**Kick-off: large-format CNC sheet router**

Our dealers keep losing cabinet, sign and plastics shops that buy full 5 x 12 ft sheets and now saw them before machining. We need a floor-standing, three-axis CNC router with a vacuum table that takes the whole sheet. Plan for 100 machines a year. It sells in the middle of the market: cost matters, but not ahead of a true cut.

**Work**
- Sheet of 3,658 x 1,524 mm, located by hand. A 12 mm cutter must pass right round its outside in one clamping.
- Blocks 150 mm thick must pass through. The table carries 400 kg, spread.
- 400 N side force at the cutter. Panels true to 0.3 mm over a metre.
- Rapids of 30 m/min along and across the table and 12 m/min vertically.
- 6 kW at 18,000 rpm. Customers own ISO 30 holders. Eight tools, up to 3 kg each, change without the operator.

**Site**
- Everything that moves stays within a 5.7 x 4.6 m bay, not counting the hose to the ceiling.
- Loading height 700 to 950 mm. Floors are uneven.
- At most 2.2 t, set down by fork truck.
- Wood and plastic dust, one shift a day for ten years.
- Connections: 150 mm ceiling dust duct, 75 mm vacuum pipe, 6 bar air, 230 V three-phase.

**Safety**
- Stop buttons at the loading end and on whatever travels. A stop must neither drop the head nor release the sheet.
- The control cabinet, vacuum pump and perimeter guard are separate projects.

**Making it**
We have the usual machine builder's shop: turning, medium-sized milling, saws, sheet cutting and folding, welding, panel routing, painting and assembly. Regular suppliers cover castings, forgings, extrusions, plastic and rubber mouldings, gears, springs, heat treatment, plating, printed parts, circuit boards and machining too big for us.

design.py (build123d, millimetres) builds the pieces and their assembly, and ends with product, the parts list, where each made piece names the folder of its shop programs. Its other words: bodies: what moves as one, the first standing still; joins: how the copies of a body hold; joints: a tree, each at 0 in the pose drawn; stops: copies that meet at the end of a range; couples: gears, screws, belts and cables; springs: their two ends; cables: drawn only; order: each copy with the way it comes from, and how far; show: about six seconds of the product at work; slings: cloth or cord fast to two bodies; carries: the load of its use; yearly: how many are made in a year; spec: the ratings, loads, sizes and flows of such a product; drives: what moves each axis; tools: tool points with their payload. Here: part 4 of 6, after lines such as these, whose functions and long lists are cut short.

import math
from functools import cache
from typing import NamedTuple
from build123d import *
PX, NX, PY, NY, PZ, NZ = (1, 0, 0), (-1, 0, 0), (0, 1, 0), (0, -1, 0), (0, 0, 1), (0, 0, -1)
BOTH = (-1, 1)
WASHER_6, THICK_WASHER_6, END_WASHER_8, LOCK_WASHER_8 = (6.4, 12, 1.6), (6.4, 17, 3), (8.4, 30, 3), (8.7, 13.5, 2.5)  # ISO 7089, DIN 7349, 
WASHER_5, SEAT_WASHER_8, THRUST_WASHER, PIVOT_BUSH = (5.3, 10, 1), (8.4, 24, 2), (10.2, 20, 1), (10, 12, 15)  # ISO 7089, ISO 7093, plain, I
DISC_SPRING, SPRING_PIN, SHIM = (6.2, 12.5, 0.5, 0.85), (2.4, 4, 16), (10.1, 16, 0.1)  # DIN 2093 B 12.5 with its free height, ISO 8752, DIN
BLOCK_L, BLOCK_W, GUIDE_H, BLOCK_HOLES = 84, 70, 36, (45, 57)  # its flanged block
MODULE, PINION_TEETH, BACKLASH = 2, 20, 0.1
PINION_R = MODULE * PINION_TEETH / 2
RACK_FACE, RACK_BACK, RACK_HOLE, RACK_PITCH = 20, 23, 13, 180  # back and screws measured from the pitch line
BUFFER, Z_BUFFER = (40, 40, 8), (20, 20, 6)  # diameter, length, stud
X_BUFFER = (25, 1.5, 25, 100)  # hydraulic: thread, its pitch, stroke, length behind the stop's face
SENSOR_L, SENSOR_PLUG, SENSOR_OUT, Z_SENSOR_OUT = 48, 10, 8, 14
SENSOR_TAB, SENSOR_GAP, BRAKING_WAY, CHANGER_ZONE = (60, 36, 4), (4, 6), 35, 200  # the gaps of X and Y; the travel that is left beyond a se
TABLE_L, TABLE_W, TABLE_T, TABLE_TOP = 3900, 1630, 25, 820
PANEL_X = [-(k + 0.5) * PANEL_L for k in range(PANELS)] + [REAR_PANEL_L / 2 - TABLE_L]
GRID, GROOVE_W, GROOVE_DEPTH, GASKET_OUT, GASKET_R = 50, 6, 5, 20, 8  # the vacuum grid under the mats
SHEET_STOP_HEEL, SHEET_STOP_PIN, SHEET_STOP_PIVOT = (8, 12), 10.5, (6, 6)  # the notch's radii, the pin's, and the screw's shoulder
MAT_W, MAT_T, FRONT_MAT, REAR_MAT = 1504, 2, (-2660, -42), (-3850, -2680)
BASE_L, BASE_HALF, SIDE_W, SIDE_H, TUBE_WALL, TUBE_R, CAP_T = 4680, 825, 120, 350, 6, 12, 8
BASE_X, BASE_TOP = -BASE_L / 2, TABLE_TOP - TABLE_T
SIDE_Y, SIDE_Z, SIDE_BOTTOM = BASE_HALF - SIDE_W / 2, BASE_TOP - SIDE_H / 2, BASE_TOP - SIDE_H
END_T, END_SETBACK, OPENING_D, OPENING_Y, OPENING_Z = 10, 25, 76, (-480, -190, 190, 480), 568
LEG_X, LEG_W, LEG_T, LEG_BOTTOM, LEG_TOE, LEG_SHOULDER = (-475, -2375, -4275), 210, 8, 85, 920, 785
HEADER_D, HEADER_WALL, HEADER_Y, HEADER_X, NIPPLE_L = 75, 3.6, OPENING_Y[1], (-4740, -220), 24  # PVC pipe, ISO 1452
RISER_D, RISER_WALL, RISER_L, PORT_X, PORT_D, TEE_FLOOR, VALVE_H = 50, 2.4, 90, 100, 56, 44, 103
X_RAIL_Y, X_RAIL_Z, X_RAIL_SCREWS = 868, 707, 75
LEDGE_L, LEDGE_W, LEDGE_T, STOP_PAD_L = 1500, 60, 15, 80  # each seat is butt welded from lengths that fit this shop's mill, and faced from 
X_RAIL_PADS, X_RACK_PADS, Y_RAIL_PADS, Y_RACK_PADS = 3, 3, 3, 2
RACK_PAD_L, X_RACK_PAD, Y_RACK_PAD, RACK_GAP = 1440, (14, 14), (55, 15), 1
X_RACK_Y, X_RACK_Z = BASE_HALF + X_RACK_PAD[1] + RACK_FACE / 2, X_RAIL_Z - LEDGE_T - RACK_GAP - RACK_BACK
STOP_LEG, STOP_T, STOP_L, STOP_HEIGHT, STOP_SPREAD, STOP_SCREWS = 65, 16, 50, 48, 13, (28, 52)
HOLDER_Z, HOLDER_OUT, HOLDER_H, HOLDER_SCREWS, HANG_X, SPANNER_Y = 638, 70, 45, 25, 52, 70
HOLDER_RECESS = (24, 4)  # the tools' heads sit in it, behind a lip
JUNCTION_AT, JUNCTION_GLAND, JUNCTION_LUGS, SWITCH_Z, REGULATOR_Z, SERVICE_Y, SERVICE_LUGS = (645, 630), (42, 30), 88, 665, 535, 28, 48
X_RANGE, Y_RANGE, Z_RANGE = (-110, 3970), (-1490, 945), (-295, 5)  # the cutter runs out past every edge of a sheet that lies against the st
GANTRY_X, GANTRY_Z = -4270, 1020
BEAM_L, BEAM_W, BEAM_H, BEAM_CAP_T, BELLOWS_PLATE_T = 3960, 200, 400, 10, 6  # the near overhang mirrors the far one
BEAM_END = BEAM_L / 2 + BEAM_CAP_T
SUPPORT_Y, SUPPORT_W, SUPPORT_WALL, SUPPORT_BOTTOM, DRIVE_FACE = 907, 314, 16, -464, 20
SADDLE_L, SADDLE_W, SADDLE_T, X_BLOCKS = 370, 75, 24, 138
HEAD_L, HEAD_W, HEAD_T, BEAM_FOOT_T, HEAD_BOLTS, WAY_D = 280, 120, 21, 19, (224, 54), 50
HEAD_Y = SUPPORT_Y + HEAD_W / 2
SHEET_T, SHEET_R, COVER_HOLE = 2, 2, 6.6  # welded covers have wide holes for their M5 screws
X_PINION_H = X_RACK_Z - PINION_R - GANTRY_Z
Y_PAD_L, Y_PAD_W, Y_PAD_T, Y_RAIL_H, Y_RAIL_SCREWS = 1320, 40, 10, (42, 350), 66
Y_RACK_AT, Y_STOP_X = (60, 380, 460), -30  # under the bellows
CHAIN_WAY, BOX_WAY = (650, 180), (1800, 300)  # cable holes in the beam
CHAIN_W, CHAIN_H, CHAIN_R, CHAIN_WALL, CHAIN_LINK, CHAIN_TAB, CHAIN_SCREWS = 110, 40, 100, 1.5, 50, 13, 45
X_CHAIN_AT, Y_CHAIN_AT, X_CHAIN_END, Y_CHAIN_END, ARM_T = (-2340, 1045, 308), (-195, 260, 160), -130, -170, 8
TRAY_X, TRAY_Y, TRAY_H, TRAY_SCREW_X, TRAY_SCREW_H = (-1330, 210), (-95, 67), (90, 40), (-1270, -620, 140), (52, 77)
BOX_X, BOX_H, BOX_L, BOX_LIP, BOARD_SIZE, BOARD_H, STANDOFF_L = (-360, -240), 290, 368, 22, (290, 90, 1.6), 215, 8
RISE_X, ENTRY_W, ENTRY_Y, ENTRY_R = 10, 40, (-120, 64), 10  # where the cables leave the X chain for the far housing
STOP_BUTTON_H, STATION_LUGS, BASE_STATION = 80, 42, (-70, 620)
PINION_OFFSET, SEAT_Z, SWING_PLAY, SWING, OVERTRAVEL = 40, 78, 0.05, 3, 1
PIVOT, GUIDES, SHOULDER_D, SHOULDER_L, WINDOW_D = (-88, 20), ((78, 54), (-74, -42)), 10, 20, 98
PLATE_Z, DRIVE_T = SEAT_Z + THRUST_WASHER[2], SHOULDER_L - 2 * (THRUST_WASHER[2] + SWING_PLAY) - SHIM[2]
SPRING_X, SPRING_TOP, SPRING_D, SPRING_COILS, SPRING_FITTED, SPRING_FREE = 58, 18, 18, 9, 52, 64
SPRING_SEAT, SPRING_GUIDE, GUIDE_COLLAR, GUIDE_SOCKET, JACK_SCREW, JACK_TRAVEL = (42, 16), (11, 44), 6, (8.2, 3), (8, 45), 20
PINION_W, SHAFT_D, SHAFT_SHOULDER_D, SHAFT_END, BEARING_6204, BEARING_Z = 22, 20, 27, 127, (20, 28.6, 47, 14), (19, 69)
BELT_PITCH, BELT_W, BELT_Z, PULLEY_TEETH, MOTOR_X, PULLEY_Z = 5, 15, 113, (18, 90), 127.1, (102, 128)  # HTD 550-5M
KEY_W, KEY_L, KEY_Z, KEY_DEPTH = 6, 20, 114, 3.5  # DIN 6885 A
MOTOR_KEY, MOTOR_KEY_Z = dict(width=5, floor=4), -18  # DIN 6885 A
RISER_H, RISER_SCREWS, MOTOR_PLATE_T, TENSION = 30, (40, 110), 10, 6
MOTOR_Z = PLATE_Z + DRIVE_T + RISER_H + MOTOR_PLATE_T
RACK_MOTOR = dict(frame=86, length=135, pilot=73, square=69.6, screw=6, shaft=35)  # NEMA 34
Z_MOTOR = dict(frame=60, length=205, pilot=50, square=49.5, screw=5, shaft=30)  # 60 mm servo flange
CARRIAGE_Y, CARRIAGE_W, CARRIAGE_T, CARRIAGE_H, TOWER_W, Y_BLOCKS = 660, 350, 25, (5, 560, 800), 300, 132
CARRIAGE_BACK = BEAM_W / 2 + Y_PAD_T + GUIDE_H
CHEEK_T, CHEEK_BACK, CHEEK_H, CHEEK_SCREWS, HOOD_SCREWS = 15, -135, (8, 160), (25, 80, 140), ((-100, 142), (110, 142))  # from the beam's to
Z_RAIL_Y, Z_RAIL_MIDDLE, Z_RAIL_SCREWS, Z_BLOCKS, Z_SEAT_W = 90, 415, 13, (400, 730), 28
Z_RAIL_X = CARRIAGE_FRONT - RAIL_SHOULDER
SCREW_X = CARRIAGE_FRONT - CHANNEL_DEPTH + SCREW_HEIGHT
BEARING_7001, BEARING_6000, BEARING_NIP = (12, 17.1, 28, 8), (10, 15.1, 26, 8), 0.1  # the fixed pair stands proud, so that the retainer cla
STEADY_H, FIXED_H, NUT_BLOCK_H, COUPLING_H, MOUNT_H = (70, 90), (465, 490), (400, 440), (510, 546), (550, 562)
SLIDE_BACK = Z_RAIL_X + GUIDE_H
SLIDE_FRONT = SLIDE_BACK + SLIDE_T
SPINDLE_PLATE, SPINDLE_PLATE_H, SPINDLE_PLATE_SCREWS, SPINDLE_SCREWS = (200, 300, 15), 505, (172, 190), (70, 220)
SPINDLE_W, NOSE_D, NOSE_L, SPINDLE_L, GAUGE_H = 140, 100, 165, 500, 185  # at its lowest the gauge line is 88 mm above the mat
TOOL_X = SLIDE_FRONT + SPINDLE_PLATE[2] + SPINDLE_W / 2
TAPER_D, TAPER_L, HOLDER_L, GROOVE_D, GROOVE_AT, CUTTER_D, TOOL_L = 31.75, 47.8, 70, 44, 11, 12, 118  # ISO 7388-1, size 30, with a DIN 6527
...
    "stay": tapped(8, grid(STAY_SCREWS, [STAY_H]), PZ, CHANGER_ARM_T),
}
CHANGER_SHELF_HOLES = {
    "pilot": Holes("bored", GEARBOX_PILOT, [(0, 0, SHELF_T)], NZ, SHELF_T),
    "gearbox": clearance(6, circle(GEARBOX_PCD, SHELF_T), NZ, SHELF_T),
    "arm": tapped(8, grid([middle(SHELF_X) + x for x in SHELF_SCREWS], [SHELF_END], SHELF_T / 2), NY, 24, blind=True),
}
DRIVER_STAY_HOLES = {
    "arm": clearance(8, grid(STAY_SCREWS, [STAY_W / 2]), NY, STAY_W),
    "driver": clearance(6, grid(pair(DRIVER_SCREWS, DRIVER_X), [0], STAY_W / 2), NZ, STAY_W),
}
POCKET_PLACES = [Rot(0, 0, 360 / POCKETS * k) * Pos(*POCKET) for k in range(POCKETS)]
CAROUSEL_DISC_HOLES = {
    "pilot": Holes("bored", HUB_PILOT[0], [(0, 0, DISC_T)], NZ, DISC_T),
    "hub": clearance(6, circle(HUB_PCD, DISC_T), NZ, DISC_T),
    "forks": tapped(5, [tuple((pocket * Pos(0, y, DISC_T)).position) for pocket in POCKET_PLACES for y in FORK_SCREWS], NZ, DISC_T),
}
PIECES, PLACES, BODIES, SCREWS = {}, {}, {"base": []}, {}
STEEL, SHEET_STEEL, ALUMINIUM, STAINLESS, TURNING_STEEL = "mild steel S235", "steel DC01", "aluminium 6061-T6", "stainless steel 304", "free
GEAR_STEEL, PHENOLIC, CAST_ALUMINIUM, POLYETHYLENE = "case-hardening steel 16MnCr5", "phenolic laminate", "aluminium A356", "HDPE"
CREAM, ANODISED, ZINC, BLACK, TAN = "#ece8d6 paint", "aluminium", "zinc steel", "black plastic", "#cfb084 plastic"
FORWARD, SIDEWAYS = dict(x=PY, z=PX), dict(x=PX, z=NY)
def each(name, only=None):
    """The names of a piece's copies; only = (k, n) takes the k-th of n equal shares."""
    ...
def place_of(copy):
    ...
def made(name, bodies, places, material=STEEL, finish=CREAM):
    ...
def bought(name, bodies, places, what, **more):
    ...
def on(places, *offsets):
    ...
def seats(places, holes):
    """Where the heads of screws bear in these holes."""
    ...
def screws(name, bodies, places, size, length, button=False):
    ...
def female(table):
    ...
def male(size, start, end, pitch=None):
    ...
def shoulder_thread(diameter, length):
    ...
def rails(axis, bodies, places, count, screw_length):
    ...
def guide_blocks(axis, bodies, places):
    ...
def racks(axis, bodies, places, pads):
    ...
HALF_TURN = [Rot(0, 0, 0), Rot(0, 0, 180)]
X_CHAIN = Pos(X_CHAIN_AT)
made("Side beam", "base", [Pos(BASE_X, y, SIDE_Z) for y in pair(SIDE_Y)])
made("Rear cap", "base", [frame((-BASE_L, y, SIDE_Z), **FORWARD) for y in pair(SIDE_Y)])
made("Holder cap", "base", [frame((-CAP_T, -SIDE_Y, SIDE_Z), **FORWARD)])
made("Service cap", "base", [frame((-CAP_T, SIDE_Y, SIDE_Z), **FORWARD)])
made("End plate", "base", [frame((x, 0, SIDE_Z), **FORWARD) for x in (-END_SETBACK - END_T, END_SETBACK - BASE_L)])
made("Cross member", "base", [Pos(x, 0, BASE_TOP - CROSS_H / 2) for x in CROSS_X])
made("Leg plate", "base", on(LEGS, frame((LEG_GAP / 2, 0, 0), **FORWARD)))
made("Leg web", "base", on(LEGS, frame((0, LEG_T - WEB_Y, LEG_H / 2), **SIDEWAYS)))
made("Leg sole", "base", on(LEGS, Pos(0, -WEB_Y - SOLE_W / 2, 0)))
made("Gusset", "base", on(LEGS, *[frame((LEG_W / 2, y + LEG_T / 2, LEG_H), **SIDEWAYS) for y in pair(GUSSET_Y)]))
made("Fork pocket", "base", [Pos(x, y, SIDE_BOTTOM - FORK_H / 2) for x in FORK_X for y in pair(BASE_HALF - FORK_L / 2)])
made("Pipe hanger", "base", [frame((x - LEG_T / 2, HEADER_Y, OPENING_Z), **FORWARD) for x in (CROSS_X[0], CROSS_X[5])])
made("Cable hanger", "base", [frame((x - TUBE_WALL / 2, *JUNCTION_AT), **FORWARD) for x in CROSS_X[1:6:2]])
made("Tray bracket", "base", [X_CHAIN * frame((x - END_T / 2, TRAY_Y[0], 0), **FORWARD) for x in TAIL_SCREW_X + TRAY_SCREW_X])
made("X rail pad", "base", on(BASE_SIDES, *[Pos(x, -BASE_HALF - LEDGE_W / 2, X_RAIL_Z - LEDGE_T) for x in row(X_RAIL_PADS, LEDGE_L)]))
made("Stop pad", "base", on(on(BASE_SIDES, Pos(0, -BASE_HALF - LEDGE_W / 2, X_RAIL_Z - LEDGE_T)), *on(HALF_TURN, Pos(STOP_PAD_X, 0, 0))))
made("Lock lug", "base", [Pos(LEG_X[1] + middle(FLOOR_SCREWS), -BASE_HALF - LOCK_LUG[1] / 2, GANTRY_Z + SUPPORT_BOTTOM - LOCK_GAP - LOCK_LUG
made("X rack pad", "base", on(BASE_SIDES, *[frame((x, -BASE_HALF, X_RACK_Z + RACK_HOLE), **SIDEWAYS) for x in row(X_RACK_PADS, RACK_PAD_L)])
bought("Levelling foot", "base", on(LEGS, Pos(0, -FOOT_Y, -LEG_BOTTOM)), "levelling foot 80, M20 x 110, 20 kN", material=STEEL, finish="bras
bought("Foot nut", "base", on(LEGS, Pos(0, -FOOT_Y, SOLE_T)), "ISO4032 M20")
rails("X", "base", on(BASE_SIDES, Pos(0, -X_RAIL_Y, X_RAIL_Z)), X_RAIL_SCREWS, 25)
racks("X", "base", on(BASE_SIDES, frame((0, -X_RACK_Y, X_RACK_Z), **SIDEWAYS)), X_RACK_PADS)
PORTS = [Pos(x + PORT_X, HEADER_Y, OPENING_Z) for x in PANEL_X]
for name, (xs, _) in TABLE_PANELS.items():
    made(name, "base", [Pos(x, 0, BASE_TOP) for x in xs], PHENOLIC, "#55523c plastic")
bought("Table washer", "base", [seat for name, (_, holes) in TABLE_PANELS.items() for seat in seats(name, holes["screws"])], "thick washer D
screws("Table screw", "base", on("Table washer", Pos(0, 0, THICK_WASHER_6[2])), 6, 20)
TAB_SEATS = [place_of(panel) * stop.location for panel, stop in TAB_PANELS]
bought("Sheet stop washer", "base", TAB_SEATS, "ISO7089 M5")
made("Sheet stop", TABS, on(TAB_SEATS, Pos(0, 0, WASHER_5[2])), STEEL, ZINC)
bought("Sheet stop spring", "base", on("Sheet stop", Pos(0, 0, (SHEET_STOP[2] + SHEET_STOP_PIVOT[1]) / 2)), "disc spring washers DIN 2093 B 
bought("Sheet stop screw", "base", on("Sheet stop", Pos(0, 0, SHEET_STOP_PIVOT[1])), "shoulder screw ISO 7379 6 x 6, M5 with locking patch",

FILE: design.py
bought("Sheet stop pin", "base", on(TAB_SEATS, Pos(-SHEET_STOP_PIN, 0, -STOP_PIN_DEPTH)), "spring pin ISO 8752 4 x 16", material="spring steel", finish="steel", grams=1)
# For a smaller sheet a cord is laid in the grid instead. The cords stand 2 mm proud when free, and are drawn as the vacuum squeezes them, by 29%
bought("Zone gasket", "base", [Pos(x, 0, TABLE_TOP - GROOVE_DEPTH) for x in PANEL_X[:-1]], "EPDM foam cord 6 x 7, 4.4 m", material="foam", finish="black rubber", grams=30)
bought("Rear zone gasket", "base", on("Rear table panel", Pos(0, 0, TABLE_T - GROOVE_DEPTH)), "EPDM foam cord 6 x 7, 4.6 m", material="foam", finish="black rubber", grams=31)
bought("Front mat", "base", [Pos(middle(FRONT_MAT), 0, TABLE_TOP)], f"porous vacuum mat 2 mm, {span(FRONT_MAT)} long", material="felt", finish="#544e54 plastic", grams=4700)
bought("Rear mat", "base", [Pos(middle(REAR_MAT), 0, TABLE_TOP)], f"porous vacuum mat 2 mm, {span(REAR_MAT)} long", material="felt", finish="#544e54 plastic", grams=2100)
made("Vacuum header", "base", [Pos(HEADER_X[0], HEADER_Y, OPENING_Z)], "PVC", "white plastic")
bought("Header cap", "base", [frame((HEADER_X[1], HEADER_Y, OPENING_Z), **FORWARD)], "PVC end cap 75 with a push-in fitting for 6 mm tube", material="PVC", finish="white plastic", grams=120)
bought("Tee", "base", PORTS, "PVC saddle tee 75 x 50", material="PVC", finish="white plastic", grams=300)
bought("Zone valve", "base", on(PORTS, Pos(0, 0, TEE_FLOOR)), "solenoid vacuum valve DN40 with union ends, 24 V 12 W", material="PVC", finish="grey plastic", grams=1100)
made("Vacuum riser", "base", on("Zone valve", Pos(0, 0, VALVE_H)), "PVC", "white plastic")
bought("Port sleeve", "base", on(PORTS, Pos(0, 0, BASE_TOP - OPENING_Z)), "push-fit pipe seal, 50 pipe in a 56 hole", material="rubber EPDM", finish="black rubber", grams=13)

# Fittings on the near end
made("Wrench holder", "base", [Pos(0, -SIDE_Y, HOLDER_Z - HOLDER_H / 2)], ALUMINIUM)
screws("Wrench holder screw", "base", seats("Wrench holder", WRENCH_HOLDER_HOLES["screws"]), 8, 70)
bought("Torque wrench", "base", on("Wrench holder", Pos(HANG_X, 0, HOLDER_H - HOLDER_RECESS[1])), "torque wrench for ER32 nuts", material="steel C45", finish="chrome", grams=1000)
bought("Wrench grip", "base", PLACES["Torque wrench"], "torque wrench for ER32 nuts", material="PP", finish="#d2404c plastic", grams=130)
bought("Collet spanner", "base", on("Wrench holder", Pos(HANG_X, SPANNER_Y, HOLDER_H - HOLDER_RECESS[1])), "holding spanner for ISO 30 holders", material="steel C45", finish="steel", grams=380)
bought("Junction box", "base", [frame((-END_SETBACK, *JUNCTION_AT), **FORWARD)], "terminal box 90 x 160 x 55 with glands", material="ABS", finish="#aeb2b2 paint", grams=450)
bought("Vacuum switch", "base", [frame((0, SIDE_Y + SERVICE_Y, SWITCH_Z), **FORWARD)], "vacuum switch 24 V", material="ABS", finish="white plastic", grams=250)
bought("Air regulator", "base", [frame((0, SIDE_Y + SERVICE_Y, REGULATOR_Z), **FORWARD)], "air filter and regulator G1/4, 6 bar", material="zinc", finish="#cfc8b8 paint", grams=280)
screws("Fitting screw", "base", seats("Junction box", lug_holes(JUNCTION_LUGS)["screws"]) + seats(PLACES["Vacuum switch"] + PLACES["Air regulator"], lug_holes(SERVICE_LUGS)["screws"]), 5, 10)

# Gantry
GANTRY = Pos(GANTRY_X, 0, GANTRY_Z)
SUPPORTS, Y_CHAIN = on([GANTRY], *HALF_TURN), GANTRY * Pos(Y_CHAIN_AT) * Rot(0, 0, 90)
X_DRIVES = on(SUPPORTS, frame((-PINION_OFFSET, -X_RACK_Y, X_PINION_H), **SIDEWAYS))
guide_blocks("X", "gantry", on(SUPPORTS, *[Pos(x, -X_RAIL_Y, X_RAIL_Z - GANTRY_Z) for x in pair(X_BLOCKS)]))
made("Gantry support", "gantry", on(SUPPORTS, frame((0, -SUPPORT_Y, 0), **SIDEWAYS)), CAST_ALUMINIUM)
screws("Saddle screw", "gantry", seats("Gantry support", SUPPORT_EDGE_HOLES["blocks"]), 8, 35)
made("Gantry beam", "gantry", [GANTRY])
made("Beam foot", "gantry", on(SUPPORTS, Pos(0, -HEAD_Y, -BEAM_FOOT_T)))
made("Beam cap", "gantry", [GANTRY * frame((0, y, 0), **SIDEWAYS) for y in (-BEAM_L / 2, BEAM_END)])
screws("Beam bolt", "gantry", seats("Gantry support", SUPPORT_HEAD_HOLES["bolts"].from_behind), 12, 35)
bought("Beam dowel", "gantry", on(seats("Gantry support", SUPPORT_HEAD_HOLES["dowels"]), Pos(0, 0, 3 - HEAD_T)), "ISO2338 10x30")
made("Tray rest", "gantry", [Y_CHAIN * frame((x - LEG_T / 2, TRAY_Y[0], 0), **FORWARD) for x in TRAY_SCREW_X])
made("Y rail pad", "gantry", [GANTRY * frame((BEAM_W / 2, y, h), **FORWARD) for h in Y_RAIL_H for y in row(Y_RAIL_PADS, Y_PAD_L)])
rails("Y", "gantry", [GANTRY * frame((BEAM_W / 2 + Y_PAD_T, 0, h), **FORWARD) for h in Y_RAIL_H], Y_RAIL_SCREWS, 20)
racks("Y", "gantry", [GANTRY * frame(Y_RACK_AT, PY, NX)], Y_RACK_PADS)
made("Y rack pad", "gantry", [GANTRY * frame((Y_RACK_AT[0] + RACK_FACE / 2 + Y_RACK_PAD[1], Y_RACK_AT[1] + y, BEAM_H + Y_RACK_PAD[0] / 2), PY, NX) for y in row(Y_RACK_PADS, RACK_PAD_L)])
HOUSINGS = ("Near housing", "Far housing")
for name, place in zip(HOUSINGS, PLACES["Gantry support"]):
    made(name, "gantry", [place], POLYETHYLENE, "#ece8d6 plastic")
bought("Housing washer", "gantry", [seat for holes in HOUSING_HOLES.values() for seat in seats("Gantry support", holes)], "ISO7089 M6")
screws("Housing screw", "gantry", on("Housing washer", Pos(0, 0, WASHER_6[2])), 6, 16, button=True)
made("Bellows plate", "gantry", [GANTRY * frame((0, -BEAM_END, BEAM_H), **SIDEWAYS)])
made("Box arm", "gantry", [GANTRY * frame((0, BEAM_END + BELLOWS_PLATE_T, BEAM_H), **SIDEWAYS)])
screws("End bolt", "gantry", seats("Bellows plate", BELLOWS_PLATE_HOLES["bolts"]) + seats("Box arm", BELLOWS_PLATE_HOLES["bolts"].from_behind), 8, 16)
STOP_UNIT, STATION_BODIES = "emergency stop switch in its box, two NC contacts, 24 V 3 A", ["gantry", "gantry", "base"]
bought("Stop station", STATION_BODIES, on(SUPPORTS, frame((0, -BEAM_END, STOP_BUTTON_H), **SIDEWAYS)) + [frame((BASE_STATION[0], BASE_HALF, BASE_STATION[1]), NX, PY)], STOP_UNIT, material="PC", finish="yellow plastic", grams=160)
bought("Stop button", STATION_BODIES, on("Stop station", Pos(0, 0, 50)), STOP_UNIT, material="PC", finish="red plastic", grams=25)
screws("Stop station screw", STATION_BODIES, seats("Stop station", lug_holes(STATION_LUGS)["screws"]), 5, 10)

# Gantry box
BOARD = GANTRY * frame((BOX_X[1] - STANDOFF_L, BOX_Y, BEAM_H + BOARD_H), NY, NX)
made("Box shell", "gantry", [GANTRY * Pos(0, BOX_Y, BEAM_H)], SHEET_STEEL)
made("Box end", "gantry", [GANTRY * frame((middle(BOX_X), BEAM_END - BOX_L, BEAM_H), **SIDEWAYS)], SHEET_STEEL)
made("Box lid", "gantry", [GANTRY * frame((BOX_X[0], BOX_Y, BEAM_H + BOX_H / 2), NY, NX)], SHEET_STEEL)
bought("Lid nut", "gantry", seats("Box shell", BOX_SHELL_HOLES["lid"].from_behind), "CLINCH M4")
screws("Lid screw", "gantry", seats("Box lid", BOX_LID_HOLES["screws"]), 4, 8, button=True)
bought("Standoff", "gantry", [BOARD * Pos(p) for p in level(BOARD_SCREWS, -STANDOFF_L)], f"STANDOFF M3x{STANDOFF_L}")
made("Gantry board", "gantry", [BOARD], "FR4", "green plastic")
screws("Board screw", "gantry", seats("Gantry board", GANTRY_BOARD_HOLES["screws"]), 3, 6)

# Carriage
CARRIAGE = GANTRY * Pos(0, CARRIAGE_Y, 0)
SCREW_AXIS, TOOL_AXIS = CARRIAGE * Pos(SCREW_X, 0, 0), CARRIAGE * Pos(TOOL_X, 0, 0)
Y_DRIVE = CARRIAGE * frame((Y_RACK_AT[0], -PINION_OFFSET, Y_PINION_H), PY, NX)
guide_blocks("Y", "carriage", [CARRIAGE * frame((BEAM_W / 2 + Y_PAD_T, y, h), **FORWARD) for y in pair(Y_BLOCKS) for h in Y_RAIL_H])
made("Carriage plate", "carriage", [CARRIAGE * frame((CARRIAGE_BACK, 0, 0), **FORWARD)], ALUMINIUM, ANODISED)
screws("Carriage screw", "carriage", seats("Carriage plate", CARRIAGE_PLATE_HOLES["blocks"]), 8, 25)
made("Near cheek", "carriage", [CARRIAGE * frame((0, CHEEK_T - CARRIAGE_W / 2, BEAM_H), **SIDEWAYS)], ALUMINIUM, ANODISED)
made("Far cheek", "carriage", [CARRIAGE * frame((0, CARRIAGE_W / 2, BEAM_H), **SIDEWAYS)], ALUMINIUM, ANODISED)
screws("Cheek screw", "carriage", seats("Carriage plate", CARRIAGE_PLATE_HOLES["cheeks"]), 5, 30)
made("Bulkhead", "carriage", [Y_DRIVE * Pos(0, 0, SEAT_Z - DRIVE_FACE)], ALUMINIUM, ANODISED)
screws("Bulkhead screw", "carriage", seats("Near cheek", NEAR_CHEEK_HOLES["bulkhead"]) + seats("Far cheek", FAR_CHEEK_HOLES["bulkhead"]), 6, 20)
made("Hood", "carriage", [CARRIAGE * Pos(0, 0, BEAM_H)], SHEET_STEEL)
made("Hood side", "carriage", [CARRIAGE * frame((0, y, BEAM_H), **SIDEWAYS) for y in (-CARRIAGE_W / 2, CARRIAGE_W / 2 + SHEET_T)], SHEET_STEEL)
screws("Hood screw", "carriage", on(seats("Near cheek", NEAR_CHEEK_HOLES["hood"]) + seats("Far cheek", FAR_CHEEK_HOLES["hood"]), Pos(0, 0, SHEET_T)), 5, 10, button=True)
made("Drive cover", "carriage", [CARRIAGE * frame((HOOD_BACK, 0, BEAM_H), **FORWARD)], SHEET_STEEL)
screws("Cover screw", "carriage", seats("Drive cover", DRIVE_COVER_HOLES["screws"]), 5, 10, button=True)
made("Top plate", "carriage", [TOOL_AXIS * Pos(0, 0, CARRIAGE_H[2])], ALUMINIUM, ANODISED)
screws("Top plate screw", "carriage", seats("Top plate", TOP_PLATE_HOLES["screws"]), 8, 30)
BELLOWS_L = [BEAM_END - CARRIAGE_W / 2 - side * CARRIAGE_Y for side in BOTH]
bought("Near bellows", "carriage", [CARRIAGE * frame((0, -CARRIAGE_W / 2, BEAM_H), **SIDEWAYS)], "pleated way cover of coated cloth, 210 to 3500 long", material="fabric", finish="#45434d plastic", grams=2400)  # the stiffeners on which both bellows slide along the beam are left out
bought("Far bellows", "carriage", [GANTRY * frame((0, BEAM_END, BEAM_H), **SIDEWAYS)], "pleated way cover of coated cloth, 150 to 2700 long", material="fabric", finish="#45434d plastic", grams=1800)
BELLOWS_SEATS = [seats(name, bellows_holes(length)[end]) for name, length in zip(("Near bellows", "Far bellows"), BELLOWS_L) for end in ("start", "end")]
screws("Bellows screw", ["carriage", "gantry", "gantry", "carriage"], sum(BELLOWS_SEATS, []), 4, 8)

# Z screw and motor
FIXED_SEATS = [SCREW_AXIS * Pos(0, 0, SCREW_SHOULDER + k * BEARING_7001[3]) for k in range(2)]
BALL_SCREW, Z_SERVO = "ball screw 1605 with preloaded flange nut, ends turned", "servo motor 60 mm, 230 V 600 W, 1.9 N m, with encoder and spring-applied brake"
rails("Z", "carriage", [CARRIAGE * frame((Z_RAIL_X, y, Z_RAIL_MIDDLE), PZ, PX) for y in pair(Z_RAIL_Y)], Z_RAIL_SCREWS, 25)
made("Fixed block", "carriage", [SCREW_AXIS * Pos(0, 0, FIXED_H[0])], ALUMINIUM, ANODISED)
made("Steady block", "carriage", [SCREW_AXIS * Pos(0, 0, STEADY_H[0])], ALUMINIUM, ANODISED)
screws("Bearing block screw", "carriage", seats("Fixed block", FIXED_BLOCK_HOLES["screws"]) + seats("Steady block", STEADY_BLOCK_HOLES["screws"]), 6, 45)
bought("Fixed bearing outer", "carriage", FIXED_SEATS, "angular contact ball bearing 7001, 12 x 28 x 8", material="bearing steel 100Cr6", finish="steel", grams=15)
bought("Fixed bearing inner", "z screw", FIXED_SEATS, "angular contact ball bearing 7001, 12 x 28 x 8", material="bearing steel 100Cr6", finish="steel", grams=7)
bought("Steady bearing outer", "carriage", [SCREW_AXIS * Pos(0, 0, STEADY_H[1] - 1 - BEARING_6000[3])], "BEARING 6000")
bought("Steady bearing inner", "z screw", PLACES["Steady bearing outer"], "BEARING 6000")
made("Bearing retainer", "carriage", [SCREW_AXIS * Pos(0, 0, FIXED_H[1] + BEARING_NIP)], STEEL, ZINC)
screws("Retainer screw", "carriage", seats("Bearing retainer", BEARING_RETAINER_HOLES["screws"]), 4, 12)
bought("Ball screw", "z screw", FIXED_SEATS[:1], BALL_SCREW, material="bearing steel 100Cr6", finish="steel", grams=630, threads=male(12, 20, 32, pitch=1))
bought("Ball nut", "slide", [SCREW_AXIS * Pos(0, 0, NUT_BLOCK_H[1])], BALL_SCREW, material="bearing steel 100Cr6", finish="steel", grams=190)
made("Screw spacer", "z screw", PLACES["Bearing retainer"], TURNING_STEEL, "blackened steel")
bought("Screw locknut", "z screw", on("Screw spacer", Pos(0, 0, SCREW_SPACER[2])), "self-locking bearing nut M12 x 1, 19 x 8", material="steel C45", finish="blackened steel", grams=12, threads=female({"bore": tapped(12, [(0, 0, 0)], PZ, 8, pitch=1)}))
bought("Coupling", "z screw", [SCREW_AXIS * Pos(0, 0, COUPLING_H[0])], "jaw coupling with clamp hubs, 10 to 14, 7 N m", material=ALUMINIUM, finish=ANODISED, grams=55)
bought("Buffer ring", "carriage", [SCREW_AXIS * Pos(0, 0, STEADY_H[1])], "self-adhesive polyurethane buffer ring 18 x 36 x 15, 90 Shore A", material="TPU", finish="black rubber", grams=14)
made("Z motor mount", "carriage", [SCREW_AXIS * Pos(0, 0, MOUNT_H[0])], ALUMINIUM, ANODISED)
screws("Mount screw", "carriage", seats("Z motor mount", Z_MOTOR_MOUNT_HOLES["screws"]), 5, 30)
bought("Z motor", "carriage", [SCREW_AXIS * Pos(0, 0, MOUNT_H[1])], Z_SERVO, material=ALUMINIUM, finish="black paint", grams=1900)
bought("Z rotor", "z screw", PLACES["Z motor"], Z_SERVO, material="steel C45", finish="steel", grams=500)
screws("Z motor screw", "carriage", seats("Z motor", motor_holes(Z_MOTOR)["screws"]), 5, 20)

# Slide and spindle
SPINDLE, CYLINDER = "air-cooled spindle motor 230 V 6 kW, 18000 rpm, ISO 30 drawbar clamp, with fan, release valve, drawbar sensors and thermal switch", "air cylinder 32 x 320 with long rod thread, 6 bar"
guide_blocks("Z", "slide", [CARRIAGE * frame((Z_RAIL_X, y, h), PZ, PX) for h in Z_BLOCKS for y in pair(Z_RAIL_Y)])
made("Nut block", "slide", [SCREW_AXIS * Pos(0, 0, NUT_BLOCK_H[0])], ALUMINIUM, ANODISED)
screws("Ball nut screw", "slide", seats("Ball nut", BALL_NUT_HOLES["screws"]), 5, 20)
made("Z slide", "slide", [CARRIAGE * frame((SLIDE_BACK, 0, 0), **FORWARD)], ALUMINIUM, ANODISED)
screws("Slide screw", "slide", seats("Z slide", Z_SLIDE_HOLES["blocks"]), 8, 20)
screws("Nut block screw", "slide", seats("Z slide", Z_SLIDE_HOLES["nut block"]), 5, 25)
made("Spindle plate", "slide", [CARRIAGE * frame((SLIDE_FRONT, 0, SPINDLE_PLATE_H), **FORWARD)], ALUMINIUM, ANODISED)
screws("Spindle plate screw", "slide", seats("Spindle plate", SPINDLE_PLATE_HOLES["slide"]), 8, 20)
screws("Spindle screw", "slide", seats("Spindle plate", SPINDLE_PLATE_HOLES["spindle"]), 8, 20)
bought("Spindle", "slide", [TOOL_AXIS * Pos(0, 0, GAUGE_H)], SPINDLE, material=ALUMINIUM, finish="#838b8c paint", grams=17000, threads=female(SPINDLE_HOLES))
bought("Spindle nose", "slide", PLACES["Spindle"], SPINDLE, material="steel C45", finish="chrome", grams=4000)
bought("Spindle shaft", "spindle", PLACES["Spindle"], SPINDLE, material="steel C45", finish="steel", grams=5000)
made("Balance lug", "slide", [CARRIAGE * Pos(*BALANCE_AT, LUG_H[0])], ALUMINIUM, ANODISED)
screws("Lug screw", "slide", seats("Z slide", Z_SLIDE_HOLES["lug"]), 6, 35)
bought("Balance cylinder", "carriage", [CARRIAGE * Pos(*BALANCE_AT, CARRIAGE_H[2])], CYLINDER, material=STAINLESS, finish="stainless steel", grams=550, threads=male(24, 0, 30, pitch=2))
bought("Balance rod", "slide", [CARRIAGE * Pos(*BALANCE_AT, LUG_H[1])], CYLINDER, material=STAINLESS, finish="chrome", grams=450, threads=male(10, 0, -38, pitch=1.25))
bought("Cylinder nut", "carriage", on("Balance cylinder", Pos(0, 0, TOP_T)), "ISO4035 M24x2")
bought("Rod nut", "slide", on("Balance lug", Rot(180, 0, 0)), "ISO10511 M10x1.25")

# Dust extraction
TUBE, SPIGOT = TOOL_AXIS * Pos(*TUBE_AT), TOOL_AXIS * Pos(*SPIGOT_AT, FOOT_H + DUST_FOOT_T)
# Full pressure lifts the foot; lowered, the regulator carries most of its weight, so that it floats on its brush over a short tool.
LIFT = "guided air cylinder 25 x 200, 6 bar, with 24 V valve, float regulator and top switch"
bought("Foot lift", "slide", [TOOL_AXIS * Pos(LIFT_X, LIFT_Y, LIFT_H)], LIFT, material=ALUMINIUM, finish="#838b8c paint", grams=1900)
screws("Foot lift screw", "slide", seats("Foot lift", LIFT_HOLES["screws"]), 5, 45)
bought("Lift rods", "foot", [TOOL_AXIS * Pos(LIFT_X, LIFT_Y, FOOT_H + DUST_FOOT_T)], LIFT, material="steel C45", finish="chrome", grams=1400, threads=female(LIFT_PLATE_HOLES))
made("Dust foot", "foot", [TOOL_AXIS * Pos(0, 0, FOOT_H)], ALUMINIUM, ANODISED)
screws("Dust foot screw", "foot", seats("Dust foot", DUST_FOOT_HOLES["lift"]), 5, 20)
made("Chip guard", "foot", on("Dust foot", Pos(0, 0, DUST_FOOT_T)), "PA12", BLACK)
screws("Guard screw", "foot", seats("Chip guard", CHIP_GUARD_HOLES["screws"]), 4, 12, button=True)
made("Chip skirt", "foot", on("Dust foot", frame((0, -FOOT_HALF, 0), **SIDEWAYS)), "silicone", "#d9c4c4 rubber")
made("Skirt strip", "foot", on("Chip skirt", Pos(0, 0, SKIRT_T)), SHEET_STEEL, ZINC)
screws("Skirt screw", "foot", seats("Skirt strip", SKIRT_STRIP_HOLES["screws"]), 3, 12)
made("Dust tube", "carriage", [TUBE * Pos(0, 0, TUBE_H[0])], STAINLESS, "stainless steel")
made("Dust spigot", "foot", [SPIGOT], STAINLESS, "stainless steel")
made("Duct flange", ["carriage", "foot"], [TUBE * Pos(0, 0, CARRIAGE_H[2] + TOP_T), SPIGOT], STAINLESS, "stainless steel")
screws("Flange screw", ["carriage", "foot"], seats("Duct flange", DUCT_FLANGE_HOLES["screws"]), 4, 10)
bought("Dust brush", "foot", PLACES["Dust foot"], "strip brush 12 x 65, nylon in an aluminium back, bent to order", material="PA6", finish="#6a6262 plastic", grams=380, threads=female(BRUSH_HOLES))
screws("Brush screw", "foot", seats("Dust foot", DUST_FOOT_HOLES["brush"]), 4, 20, button=True)
# With its cuffs the short hose is 569 long when parked, 449 at a tool change, 364 with slide and foot right up and 864 with both right down.
bought("Stretch hose", "carriage", [SPIGOT * Pos(0, 0, SPIGOT_L)], "concertina dust hose 150, coated cloth on wire, 350 to 900 long", material="fabric", finish=TAN, grams=700)  # the wire is left out
bought("Overhead hose", "carriage", [TUBE * Pos(0, 0, TUBE_H[1])], "wire-reinforced polyurethane dust hose 150", material="TPU", finish=TAN, grams=2600)
CUFFS = [TUBE * Pos(0, 0, TUBE_H[1] - CUFF), TUBE * Pos(0, 0, TUBE_H[0] + CUFF) * Rot(0, 180, 0), SPIGOT * Pos(0, 0, SPIGOT_L - CUFF)]
bought("Hose clamp", ["carriage", "carriage", "foot"], CUFFS, "stepped worm-drive hose clip 140 to 160 with thumb key", material=STAINLESS, finish="chrome", grams=45)

# Tool changer
CAROUSEL, GEARMOTOR = GANTRY * Pos(*CAROUSEL_AT), "stepper motor 48 V 100 W with absolute encoder and planetary gearbox 10:1"
made("Changer arm", "gantry", [GANTRY * frame((0, BEAM_END + CHANGER_ARM_T, 0), **SIDEWAYS)], ALUMINIUM, ANODISED)
screws("Changer bolt", "gantry", seats("Changer arm", CHANGER_ARM_HOLES["beam"]), 10, 30)
made("Changer shelf", "gantry", [CAROUSEL * Pos(0, 0, SHELF_H)], ALUMINIUM, ANODISED)
screws("Shelf screw", "gantry", seats("Changer arm", CHANGER_ARM_HOLES["shelf"]), 8, 40)
made("Driver stay", "gantry", [GANTRY * Pos(0, STAY_Y, STAY_H)], STEEL, "black paint")
screws("Stay screw", "gantry", seats("Driver stay", DRIVER_STAY_HOLES["arm"]), 8, 35)
made("Driver spacer", "gantry", [GANTRY * Pos(DRIVER_X, STAY_Y, DRIVER_TOP)], ALUMINIUM, ANODISED)
bought("Changer driver", "gantry", on("Driver spacer", frame((0, DRIVER_SIZE[2] / 2, -DRIVER_SIZE[1] / 2), **SIDEWAYS)), "stepper driver 48 V 4 A in a steel enclosure", material=SHEET_STEEL, finish=CREAM, grams=1900, threads=female(DRIVER_HOLES))
screws("Driver screw", "gantry", seats("Driver stay", DRIVER_STAY_HOLES["driver"]), 6, 60)
bought("Gearmotor", "gantry", on("Changer shelf", Pos(0, 0, SHELF_T)), GEARMOTOR, material=ALUMINIUM, finish="#7f8788 paint", grams=4600, threads=female(GEARMOTOR_HOLES))
bought("Gearmotor shaft", "carousel", [CAROUSEL * Pos(0, 0, HUB_TOP)], GEARMOTOR, material="steel C45", finish="steel", grams=400, threads=female(GEARMOTOR_SHAFT_HOLES))
screws("Gearmotor screw", "gantry", seats("Changer shelf", CHANGER_SHELF_HOLES["gearbox"].from_behind), 6, 30)
bought("Hub key", "carousel", on("Gearmotor shaft", Pos(0, 0, -HUB_GRIP / 2)), "feather key DIN 6885 A 6 x 6 x 20", material="steel C45", finish="steel", grams=5)
made("Carousel hub", "carousel", [CAROUSEL * Pos(0, 0, DISC_H + DISC_T)], ALUMINIUM, ANODISED)
bought("Hub washer", "carousel", on("Gearmotor shaft", Pos(0, 0, -HUB_GRIP) * Rot(180, 0, 0)), "shaft-end washer 8.4 x 30 x 3", material=STEEL, finish=ZINC, grams=15)
screws("Hub screw", "carousel", on("Hub washer", Pos(0, 0, END_WASHER_8[2] + LOCK_WASHER_8[2])), 8, 20)
made("Carousel disc", "carousel", [CAROUSEL * Pos(0, 0, DISC_H)], ALUMINIUM, ANODISED)
screws("Disc screw", "carousel", seats("Carousel disc", CAROUSEL_DISC_HOLES["hub"].from_behind), 6, 20)
bought("Tool fork", "carousel", on([CAROUSEL * Pos(0, 0, POCKET_GAUGE_H - GROOVE_AT)], *POCKET_PLACES), "spring clip fork for ISO 30 holders", material="acetal (POM)", finish=BLACK, grams=40)
screws("Fork screw", "carousel", seats("Tool fork", FORK_HOLES["screws"]), 5, 20)
TOOL_BODIES = ["spindle"] + ["carousel"] * (POCKETS - 1)
bought("Tool holder", TOOL_BODIES, PLACES["Spindle"] + on("Tool fork", Pos(0, 0, GROOVE_AT))[1:], "ISO 30 holder with ER32 collet clamp and pull stud", material="steel C45", finish="chrome", grams=850)
bought("Cutter", TOOL_BODIES, on("Tool holder", Pos(0, 0, -TOOL_L)), "two-flute router bit 12 x 83, hardened and ground", material="tool steel O1", finish="steel", grams=80)

# Stops and sensors
X_STOPS = on("Stop pad", Pos(X_STOP_X - STOP_PAD_X, 0, LEDGE_T))
Y_STOPS = [GANTRY * Pos(Y_STOP_X, y, BEAM_H) * Rot(0, 0, 90 * side) for y, side in zip(Y_STOP_Y, BOTH)]
STOP_BODIES = ["base", "base", "gantry"]
made("Stop angle", "base", X_STOPS)
made("Y stop angle", "gantry", Y_STOPS)
screws("Stop screw", STOP_BODIES, seats(X_STOPS + Y_STOPS, STOP_ANGLE_HOLES["screws"]), 6, 25)
bought("Buffer", "base", seats(X_STOPS, STOP_ANGLE_HOLES["buffer"]), "hydraulic buffer M25 x 1.5, 25 mm stroke, 130 J, for 600 kg at 0.5 m/s", material="steel C45", finish="blackened steel", grams=360, threads=male(X_BUFFER[0], BUFFER[1] - 8 - X_BUFFER[2], -X_BUFFER[3], pitch=X_BUFFER[1]))
bought("Buffer nut", "base", on(X_STOPS, frame((STOP_T, 0, STOP_HEIGHT), **FORWARD), frame((0, 0, STOP_HEIGHT), PY, NX)), "thin nut M25 x 1.5, 32 x 6, supplied with the hydraulic buffer", material="steel C45", finish="blackened steel", grams=19, threads=female({"bore": tapped(X_BUFFER[0], [(0, 0, 0)], PZ, 6, pitch=X_BUFFER[1])}))
# The Y buffers are solid, so that they stop the carriage before the dust foot reaches the changer
bought("Y buffer", "gantry", seats(Y_STOPS, Y_STOP_ANGLE_HOLES["buffer"]), "polyurethane buffer 40 x 40, 80 Shore A, with M8 stud", material="TPU", finish="black rubber", grams=80, threads=male(BUFFER[2], 0, -10))
bought("Z buffer", "carriage", seats("Top plate", TOP_PLATE_HOLES["buffer"]), "polyurethane buffer 20 x 20, 90 Shore A, with M6 stud", material="TPU", finish="black rubber", grams=14, threads=male(Z_BUFFER[2], 0, -10))
# The saddles pass under the X sensors and the chain arm over those of Y, so no overrun reaches one. Each seat's x is the way of its lead.
X_SENSOR_X, X_TAB_Z = X_STOP_X - BUFFER[1] - BRAKING_WAY, X_RAIL_Z + GUIDE_H + SADDLE_T + SENSOR_GAP[0] + SENSOR_OUT
X_SENSED = [(-1, -1), (-1, 1), (1, 1)]  # end, side
X_SENSOR_SEATS = [frame((BASE_X + end * X_SENSOR_X, side * X_RAIL_Y, X_TAB_Z), (end, 0, 0), NZ) for end, side in X_SENSED]
Y_SENSOR_SEATS = [GANTRY * frame((Y_SENSOR_X, y, Y_SENSOR_H - SENSOR_OUT), PY) for y in Y_SENSOR_Y]

Z_SENSOR_SEAT = frame(seats("Top plate", TOP_PLATE_HOLES["sensor"])[0].position, NX, NZ)
made("Sensor tab", ["base"] * 3 + ["gantry"] * 2, [frame(seat.position, (side, 0, 0)) for seat, (_, side) in zip(X_SENSOR_SEATS, X_SENSED)] + on(Y_SENSOR_SEATS, Pos(0, 0, -SENSOR_TAB[2]) * Rot(0, 0, -90)))
SENSOR_SEATS = [*X_SENSOR_SEATS[:2], Y_SENSOR_SEATS[0], Z_SENSOR_SEAT, X_SENSOR_SEATS[2], Y_SENSOR_SEATS[1]]
SENSOR_BODIES = ["base", "base", "gantry", "carriage", "base", "gantry"]
SENSOR_PLACES = [seat * Pos(0, 0, Z_SENSOR_OUT if seat is Z_SENSOR_SEAT else SENSOR_OUT) for seat in SENSOR_SEATS]
for name, share in (("Home sensor", slice(4)), ("End sensor", slice(4, None))):
    bought(name, SENSOR_BODIES[share], SENSOR_PLACES[share], "inductive sensor M12 with angled plug, 10 mm range on all metals, 24 V", material="brass C360", finish="chrome", grams=30, threads=male(12, 0, SENSOR_PLUG - SENSOR_L, pitch=1))
SENSORS = each("Home sensor") + each("End sensor")
bought("Sensor nut", SENSOR_BODIES, [nut for seat in SENSOR_SEATS for nut in (seat, seat * Rot(180, 0, 0) * Pos(0, 0, TOP_T if seat is Z_SENSOR_SEAT else SENSOR_TAB[2]))], "ISO4035 M12x1")

# Cable chains; at its rearmost the moving end is one link clear of the bend
X_CHAIN_REACH, Y_CHAIN_REACH = GANTRY_X + X_CHAIN_END - X_CHAIN_AT[0], CARRIAGE_Y + Y_CHAIN_END - Y_CHAIN_AT[1]
X_CHAIN_SHAPE, Y_CHAIN_SHAPE = (X_CHAIN_REACH + X_RANGE[0] / 2 - CHAIN_LINK, X_CHAIN_REACH), (Y_CHAIN_REACH + Y_RANGE[0] / 2 - CHAIN_LINK, Y_CHAIN_REACH)
made("Chain tray", ["base", "gantry"], on([X_CHAIN, Y_CHAIN], Rot(0, 0, 90)), SHEET_STEEL)
made("Tray tail", "base", PLACES["Chain tray"][:1], SHEET_STEEL)
screws("Tray screw", "base", on(seats("Tray bracket", TRAY_BRACKET_HOLES["tray"]), Pos(0, 0, SHEET_T)), 5, 8, button=True)
screws("Y tray screw", "gantry", on(seats("Gantry beam", GANTRY_BEAM_HOLES["tray"]), Pos(0, 0, SHEET_T)), 5, 8, button=True)
bought("Tray nut", ["base", "gantry"], seats("Chain tray", CHAIN_TRAY_HOLES["chain"].from_behind), "CLINCH M4")
made("X chain arm", "gantry", [X_CHAIN * Pos(X_CHAIN_REACH, 0, CHAIN_TOP)])
screws("X arm screw", "gantry", seats("X chain arm", X_CHAIN_ARM_HOLES["screws"]), 6, 20)
made("Y chain arm", "carriage", [CARRIAGE * Pos(Y_CHAIN_AT[0], Y_CHAIN_END, Y_CHAIN_AT[2] + CHAIN_TOP)])
screws("Y arm screw", "carriage", seats("Y chain arm", Y_CHAIN_ARM_HOLES["screws"]), 5, 20, button=True)
# Their links are hinged; each chain is drawn as one flexible band
bought("X cable chain", "base", [X_CHAIN], "energy chain 110 x 40, R100, 2600 long", material="PP", finish=BLACK, grams=1300, flexible=True)
bought("Y cable chain", "gantry", [Y_CHAIN], "energy chain 110 x 40, R100, 1700 long", material="PP", finish=BLACK, grams=880, flexible=True)
CHAIN_SEATS = [seats([place], chain_holes(reach)[end]) for place, reach in ((X_CHAIN, X_CHAIN_REACH), (Y_CHAIN, Y_CHAIN_REACH)) for end in ("fixed", "moving")]
screws("Chain screw", ["base", "gantry", "gantry", "carriage"], sum(CHAIN_SEATS, []), 4, 8, button=True)
bought("Connector box", "base", [X_CHAIN * Pos(middle(CONNECTOR_X), 0, 0)], "power inlet with keyed sockets and glands for the cabinet's plugs: 230 V 40 A, 48 V and 24 V DC", material="aluminium A380", finish="grey paint", grams=1200, threads=female(CONNECTOR_HOLES))
screws("Connector screw", "base", on(seats("Connector box", CONNECTOR_HOLES["screws"]), Pos(0, 0, SHEET_T)), 5, 10, button=True)
bought("Conduit gland", "carriage", seats("Y chain arm", Y_CHAIN_ARM_HOLES["gland"]), "conduit gland M32", material="PA6", finish=BLACK, grams=35, threads=male(32, 0, -ARM_T, pitch=1.5))
bought("Beam grommet", "gantry", on(seats("Gantry beam", GANTRY_BEAM_HOLES["rear ways"]), Pos(0, 0, -TUBE_WALL)), "rubber grommet 50 x 6", material="rubber EPDM", finish="black rubber", grams=6)
bought("Hanger grommet", "base", PLACES["Cable hanger"], "open rubber grommet 50 x 6", material="rubber EPDM", finish="black rubber", grams=6)
bought("Support grommet", "gantry", on(seats("Gantry support", SUPPORT_HEAD_HOLES["cables"]), Pos(0, 0, -HEAD_T)), "rubber grommet sleeve 50 x 46", material="rubber EPDM", finish="black rubber", grams=20)
bought("Sensor grommet", "gantry", on(seats("Gantry beam", GANTRY_BEAM_HOLES["sensor way"]), Pos(0, 0, -TUBE_WALL)), "rubber grommet 20 x 6", material="rubber EPDM", finish="black rubber", grams=2)
bought("Entry grommet", "gantry", [GANTRY * Pos(RISE_X, X_CHAIN_AT[1], SUPPORT_BOTTOM)], "split rubber grommet and cord grip for eleven cables, 184 x 40", material="rubber EPDM", finish="black rubber", grams=50)
bought("Box grommet", "gantry", [GANTRY * Pos(middle(BOX_X), BOX_WAY[0], BEAM_H)], "rubber grommet 50 x 2", material="rubber EPDM", finish="black rubber", grams=5)
bought("Cable clip", "base", [frame(seat.position, NZ, NX) for seat in seats("Rear cap", REAR_CAP_HOLES["clip"].from_behind)], "P-clip for 5 mm cable", material="PA6", finish=BLACK, grams=1)
screws("Clip screw", "base", on("Cable clip", Pos(0, 0, 2)), 4, 8, button=True)

# Earth screws, each on a face that is masked when the piece is coated
EARTHED = ["base", "gantry", "carriage", "base"]
EARTH_SEATS = [
    seats("Side beam", SIDE_BEAM_HOLES["earth"])[1], seats("Gantry support", SUPPORT_SEAT_HOLES["earth"])[1],
    seats("Carriage plate", CARRIAGE_PLATE_HOLES["earth"].from_behind)[0], seats("Chain tray", CHAIN_TRAY_HOLES["earth"])[0],
]
bought("Earth nut", "base", seats("Chain tray", CHAIN_TRAY_HOLES["earth"].from_behind)[:1], "CLINCH M5")
bought("Earth lug", EARTHED, [frame(seat.position, lead, Plane(seat).z_dir) for seat, lead in zip(EARTH_SEATS, (PY, NZ, PY, PX))], "serrated ring terminal M5 for 6 mm2 earth wire", material="copper", finish=ZINC, grams=3)
screws("Earth screw", EARTHED, on("Earth lug", Pos(0, 0, 1)), 5, 8)

# Rack drives; each pinion is turned so that a tooth stands in a gap of its rack
UNITS, UNIT_RACKS, UNIT_CARRIERS = ("near x", "far x", "y"), ("X rack-1", "X rack-2", "Y rack-1"), ["gantry", "gantry", "carriage"]
SWINGS, PINIONS, ROTORS = ([f"{unit} {body}" for unit in UNITS] for body in ("swing", "pinion", "rotor"))
DRIVE_SEATS = X_DRIVES + [Y_DRIVE]
DRIVES = on(DRIVE_SEATS, Pos(0, 0, SWING_PLAY))
SHAFTS = [drive * Rot(0, 0, math.degrees((place_of(rack).inverse() * drive).position.X / PINION_R) % (360 / PINION_TEETH)) for drive, rack in zip(DRIVES, UNIT_RACKS)]
SERVO = "servo motor NEMA 34, 230 V 750 W, 2.4 N m, with encoder"
made("Drive plate", SWINGS, on(DRIVES, Pos(0, 0, PLATE_Z)), ALUMINIUM, ANODISED)
bought("Pivot bush", SWINGS, on("Drive plate", Pos(*PIVOT, (DRIVE_T - PIVOT_BUSH[2]) / 2)), "wrapped bush ISO 3547 10 x 12 x 15, PTFE-lined bronze", material="phosphor bronze", finish="brass", grams=4)
made("Bearing cartridge", SWINGS, DRIVES, TURNING_STEEL, "blackened steel")
screws("Cartridge screw", SWINGS, seats("Drive plate", DRIVE_PLATE_HOLES["cartridge"]), 5, 20)
bought("Pinion bearing outer", SWINGS, on(DRIVES, *[Pos(0, 0, z) for z in BEARING_Z]), "BEARING 6204")
bought("Pinion bearing inner", PINIONS, PLACES["Pinion bearing outer"], "BEARING 6204")
made("Outer spacer", SWINGS, on(DRIVES, Pos(0, 0, BEARING_Z[0] + BEARING_6204[3])), TURNING_STEEL, "blackened steel")
made("Inner spacer", PINIONS, PLACES["Outer spacer"], TURNING_STEEL, "blackened steel")
made("Pulley spacer", PINIONS, on(DRIVES, Pos(0, 0, JOURNAL_END)), TURNING_STEEL, "blackened steel")
made("Pinion shaft", PINIONS, SHAFTS, GEAR_STEEL, "steel")
bought("Pulley key", PINIONS, on(SHAFTS, Pos(0, 0, KEY_Z)), "parallel key DIN 6885 A 6 x 6 x 20", material="steel C45", finish="steel", grams=5)
bought("Pinion pulley", PINIONS, on(SHAFTS, Pos(0, 0, PULLEY_Z[0])), "timing pulley HTD 5M, 90 teeth, bore 20 with keyway", material=ALUMINIUM, finish=ANODISED, grams=500)
bought("Pulley washer", PINIONS, on(DRIVES, Pos(0, 0, PULLEY_Z[1])), "end washer 8.4 x 30 x 3", material=STEEL, finish=ZINC, grams=15)
bought("Lock washer", PINIONS + ["carousel"], on(PLACES["Pulley washer"] + PLACES["Hub washer"], Pos(0, 0, END_WASHER_8[2])), "wedge lock washer pair 8.7 x 13.5 x 2.5", material="steel C45", finish=ZINC, grams=2)
screws("Pulley screw", PINIONS, on("Pulley washer", Pos(0, 0, END_WASHER_8[2] + LOCK_WASHER_8[2])), 8, 20)
made("Motor riser", SWINGS, on(DRIVES, *[Pos(MOTOR_X, y, PLATE_Z + DRIVE_T) for y in pair(RISER_SCREWS[1] / 2)]), ALUMINIUM, ANODISED)
made("Motor plate", SWINGS, on(DRIVES, Pos(MOTOR_X, 0, MOTOR_Z - MOTOR_PLATE_T)), ALUMINIUM, ANODISED)
bought("Tension washer", SWINGS, on("Motor plate", *[Pos(p) for p in square(RISER_SCREWS, MOTOR_PLATE_T)]), "ISO7089 M6")
screws("Tension screw", SWINGS, on("Tension washer", Pos(0, 0, WASHER_6[2])), 6, 55)
bought("Rack motor", SWINGS, on(DRIVES, Pos(MOTOR_X, 0, MOTOR_Z)), SERVO, material=ALUMINIUM, finish="black paint", grams=2300)
bought("Rack rotor", ROTORS, PLACES["Rack motor"], SERVO, material="steel C45", finish="steel", grams=700)
screws("Rack motor screw", SWINGS, seats("Rack motor", motor_holes(RACK_MOTOR)["screws"]), 6, 20)
bought("Motor pulley", ROTORS, on(DRIVES, Pos(MOTOR_X, 0, BELT_Z)), "timing pulley HTD 5M, 18 teeth, flanged, bore 14", material="steel C45", finish="steel", grams=85, threads=female(MOTOR_PULLEY_HOLES))

bought("Motor key", ROTORS, on("Rack rotor", Pos(0, 0, MOTOR_KEY_Z)), "parallel key DIN 6885 A 5 x 5 x 20", material="steel C45", finish="steel", grams=4)
bought("Pulley set screw", ROTORS, seats("Motor pulley", MOTOR_PULLEY_HOLES["set screw"]), "ISO4026 M4x5")
bought("Belt", SWINGS, on(DRIVES, Pos(0, 0, BELT_Z)), "toothed belt HTD 550-5M-15", material="rubber CR", finish="black rubber", grams=32)
SHOULDER_SEATS = on(DRIVE_SEATS, *[Pos(p) for p in level([PIVOT, *GUIDES], SEAT_Z + SHOULDER_L)])
bought("Shoulder screw", UNIT_CARRIERS, SHOULDER_SEATS, "shoulder screw ISO 7379 10 x 20, M8 with locking patch", material="alloy steel 42CrMo4", finish="blackened steel", grams=27, threads=shoulder_thread(SHOULDER_D, SHOULDER_L))
bought("Seat washer", UNIT_CARRIERS, on(SHOULDER_SEATS, Pos(0, 0, -SHOULDER_L - SEAT_WASHER_8[2])), "washer ISO 7093 8.4 x 24 x 2, hardened and ground", material="steel C45", finish="blackened steel", grams=6)
for name, depth in (("Inner thrust washer", SHOULDER_L), ("Outer thrust washer", SHIM[2] + THRUST_WASHER[2])):
    bought(name, UNIT_CARRIERS, on(SHOULDER_SEATS, Pos(0, 0, -depth)), "thrust washer 10 x 20 x 1, PTFE-faced bronze", material="phosphor bronze", finish="brass", grams=2)
# Each screw is shimmed to leave the anodised plate 0.03 to 0.08 mm of end play, so that the overhung pinion cannot rock
bought("Drive shim", UNIT_CARRIERS, on(SHOULDER_SEATS, Pos(0, 0, -SHIM[2])), "shim washer DIN 988 10 x 16, 0.1 to 0.5 thick", material="spring steel", finish="steel", grams=0.1)
made("Spring seat", UNIT_CARRIERS, on(DRIVE_SEATS, Pos(SPRING_X, SPRING_SEAT_Y, SEAT_Z)), ALUMINIUM, ANODISED)
screws("Seat screw", UNIT_CARRIERS, seats("Spring seat", SPRING_SEAT_HOLES["screws"]), 6, 25)
made("Spring guide", UNIT_CARRIERS, on(DRIVE_SEATS, frame((SPRING_X, GUIDE_Y, SEAT_Z + SHOULDER_L / 2), PX, PY)), TURNING_STEEL, "blackened steel")
bought("Jack screw", UNIT_CARRIERS, on("Spring guide", Pos(0, 0, GUIDE_SOCKET[1] - JACK_SCREW[1]) * Rot(180, 0, 0)), "ISO4026 M{}x{}".format(*JACK_SCREW))
bought("Jack nut", UNIT_CARRIERS, seats("Spring seat", SPRING_SEAT_HOLES["jack screw"]), f"ISO4035 M{JACK_SCREW[0]}")
SPRING_PLACES = on("Spring guide", Pos(0, 0, GUIDE_COLLAR))
made("Mesh spring", "gantry", SPRING_PLACES[:2], "spring steel", "steel")
made("Y mesh spring", "carriage", SPRING_PLACES[2:], "spring steel", "steel")
MESH_SPRINGS = each("Mesh spring") + each("Y mesh spring")


# ---- Joins ----
def to_nearest(name, other, kind, count=1):
    """Joins each copy of a piece to the nearest copies of another."""
    return [[copy, mate, kind] for copy in each(name) for mate in sorted(each(other), key=lambda c: (place_of(c).position - place_of(copy).position).length)[:count]]


# Screws on the moving bodies are set with threadlocker, but for those of the covers and the earth leads.
# All welds are MIG fillets, stitched along the pads; sheet corners and duct flanges are TIG welded.
WELDS = [
    *[(name, "Side beam", 1) for name in ("Rear cap", "Holder cap", "Service cap", "Leg web", "Gusset", "Fork pocket", "Tray bracket", "X rail pad", "Stop pad", "Lock lug", "X rack pad")],
    *[(name, "Side beam", 2) for name in ("End plate", "Cross member", "Leg plate")],
    ("Leg web", "Leg plate", 2), ("Leg sole", "Leg plate", 2), ("Gusset", "Leg plate", 1), ("Pipe hanger", "Cross member", 1), ("Cable hanger", "Cross member", 1),
    *[(name, "Gantry beam", 1) for name in ("Beam foot", "Beam cap", "Y rail pad", "Y rack pad", "Tray rest")],
    ("Hood side", "Hood", 1), ("Box end", "Box shell", 1), ("Box arm", "Box shell", 1),
    ("Dust tube", "Duct flange", 1), ("Dust spigot", "Duct flange", 1),
]
TAB_BEAMS = ["Side beam-1", "Side beam-2", "Side beam-2", "Gantry beam-1", "Gantry beam-1"]
CEMENTED = [("Header cap", "Vacuum header"), ("Tee", "Vacuum header"), ("Zone valve", "Tee"), ("Vacuum riser", "Zone valve")]
CLINCHED = [("Standoff", "Box shell"), ("Lid nut", "Box shell"), ("Tray nut", "Chain tray"), ("Earth nut", "Chain tray")]
HOSE_ENDS = [("Overhead hose", "Dust tube"), ("Stretch hose", "Dust tube"), ("Stretch hose", "Dust spigot")]
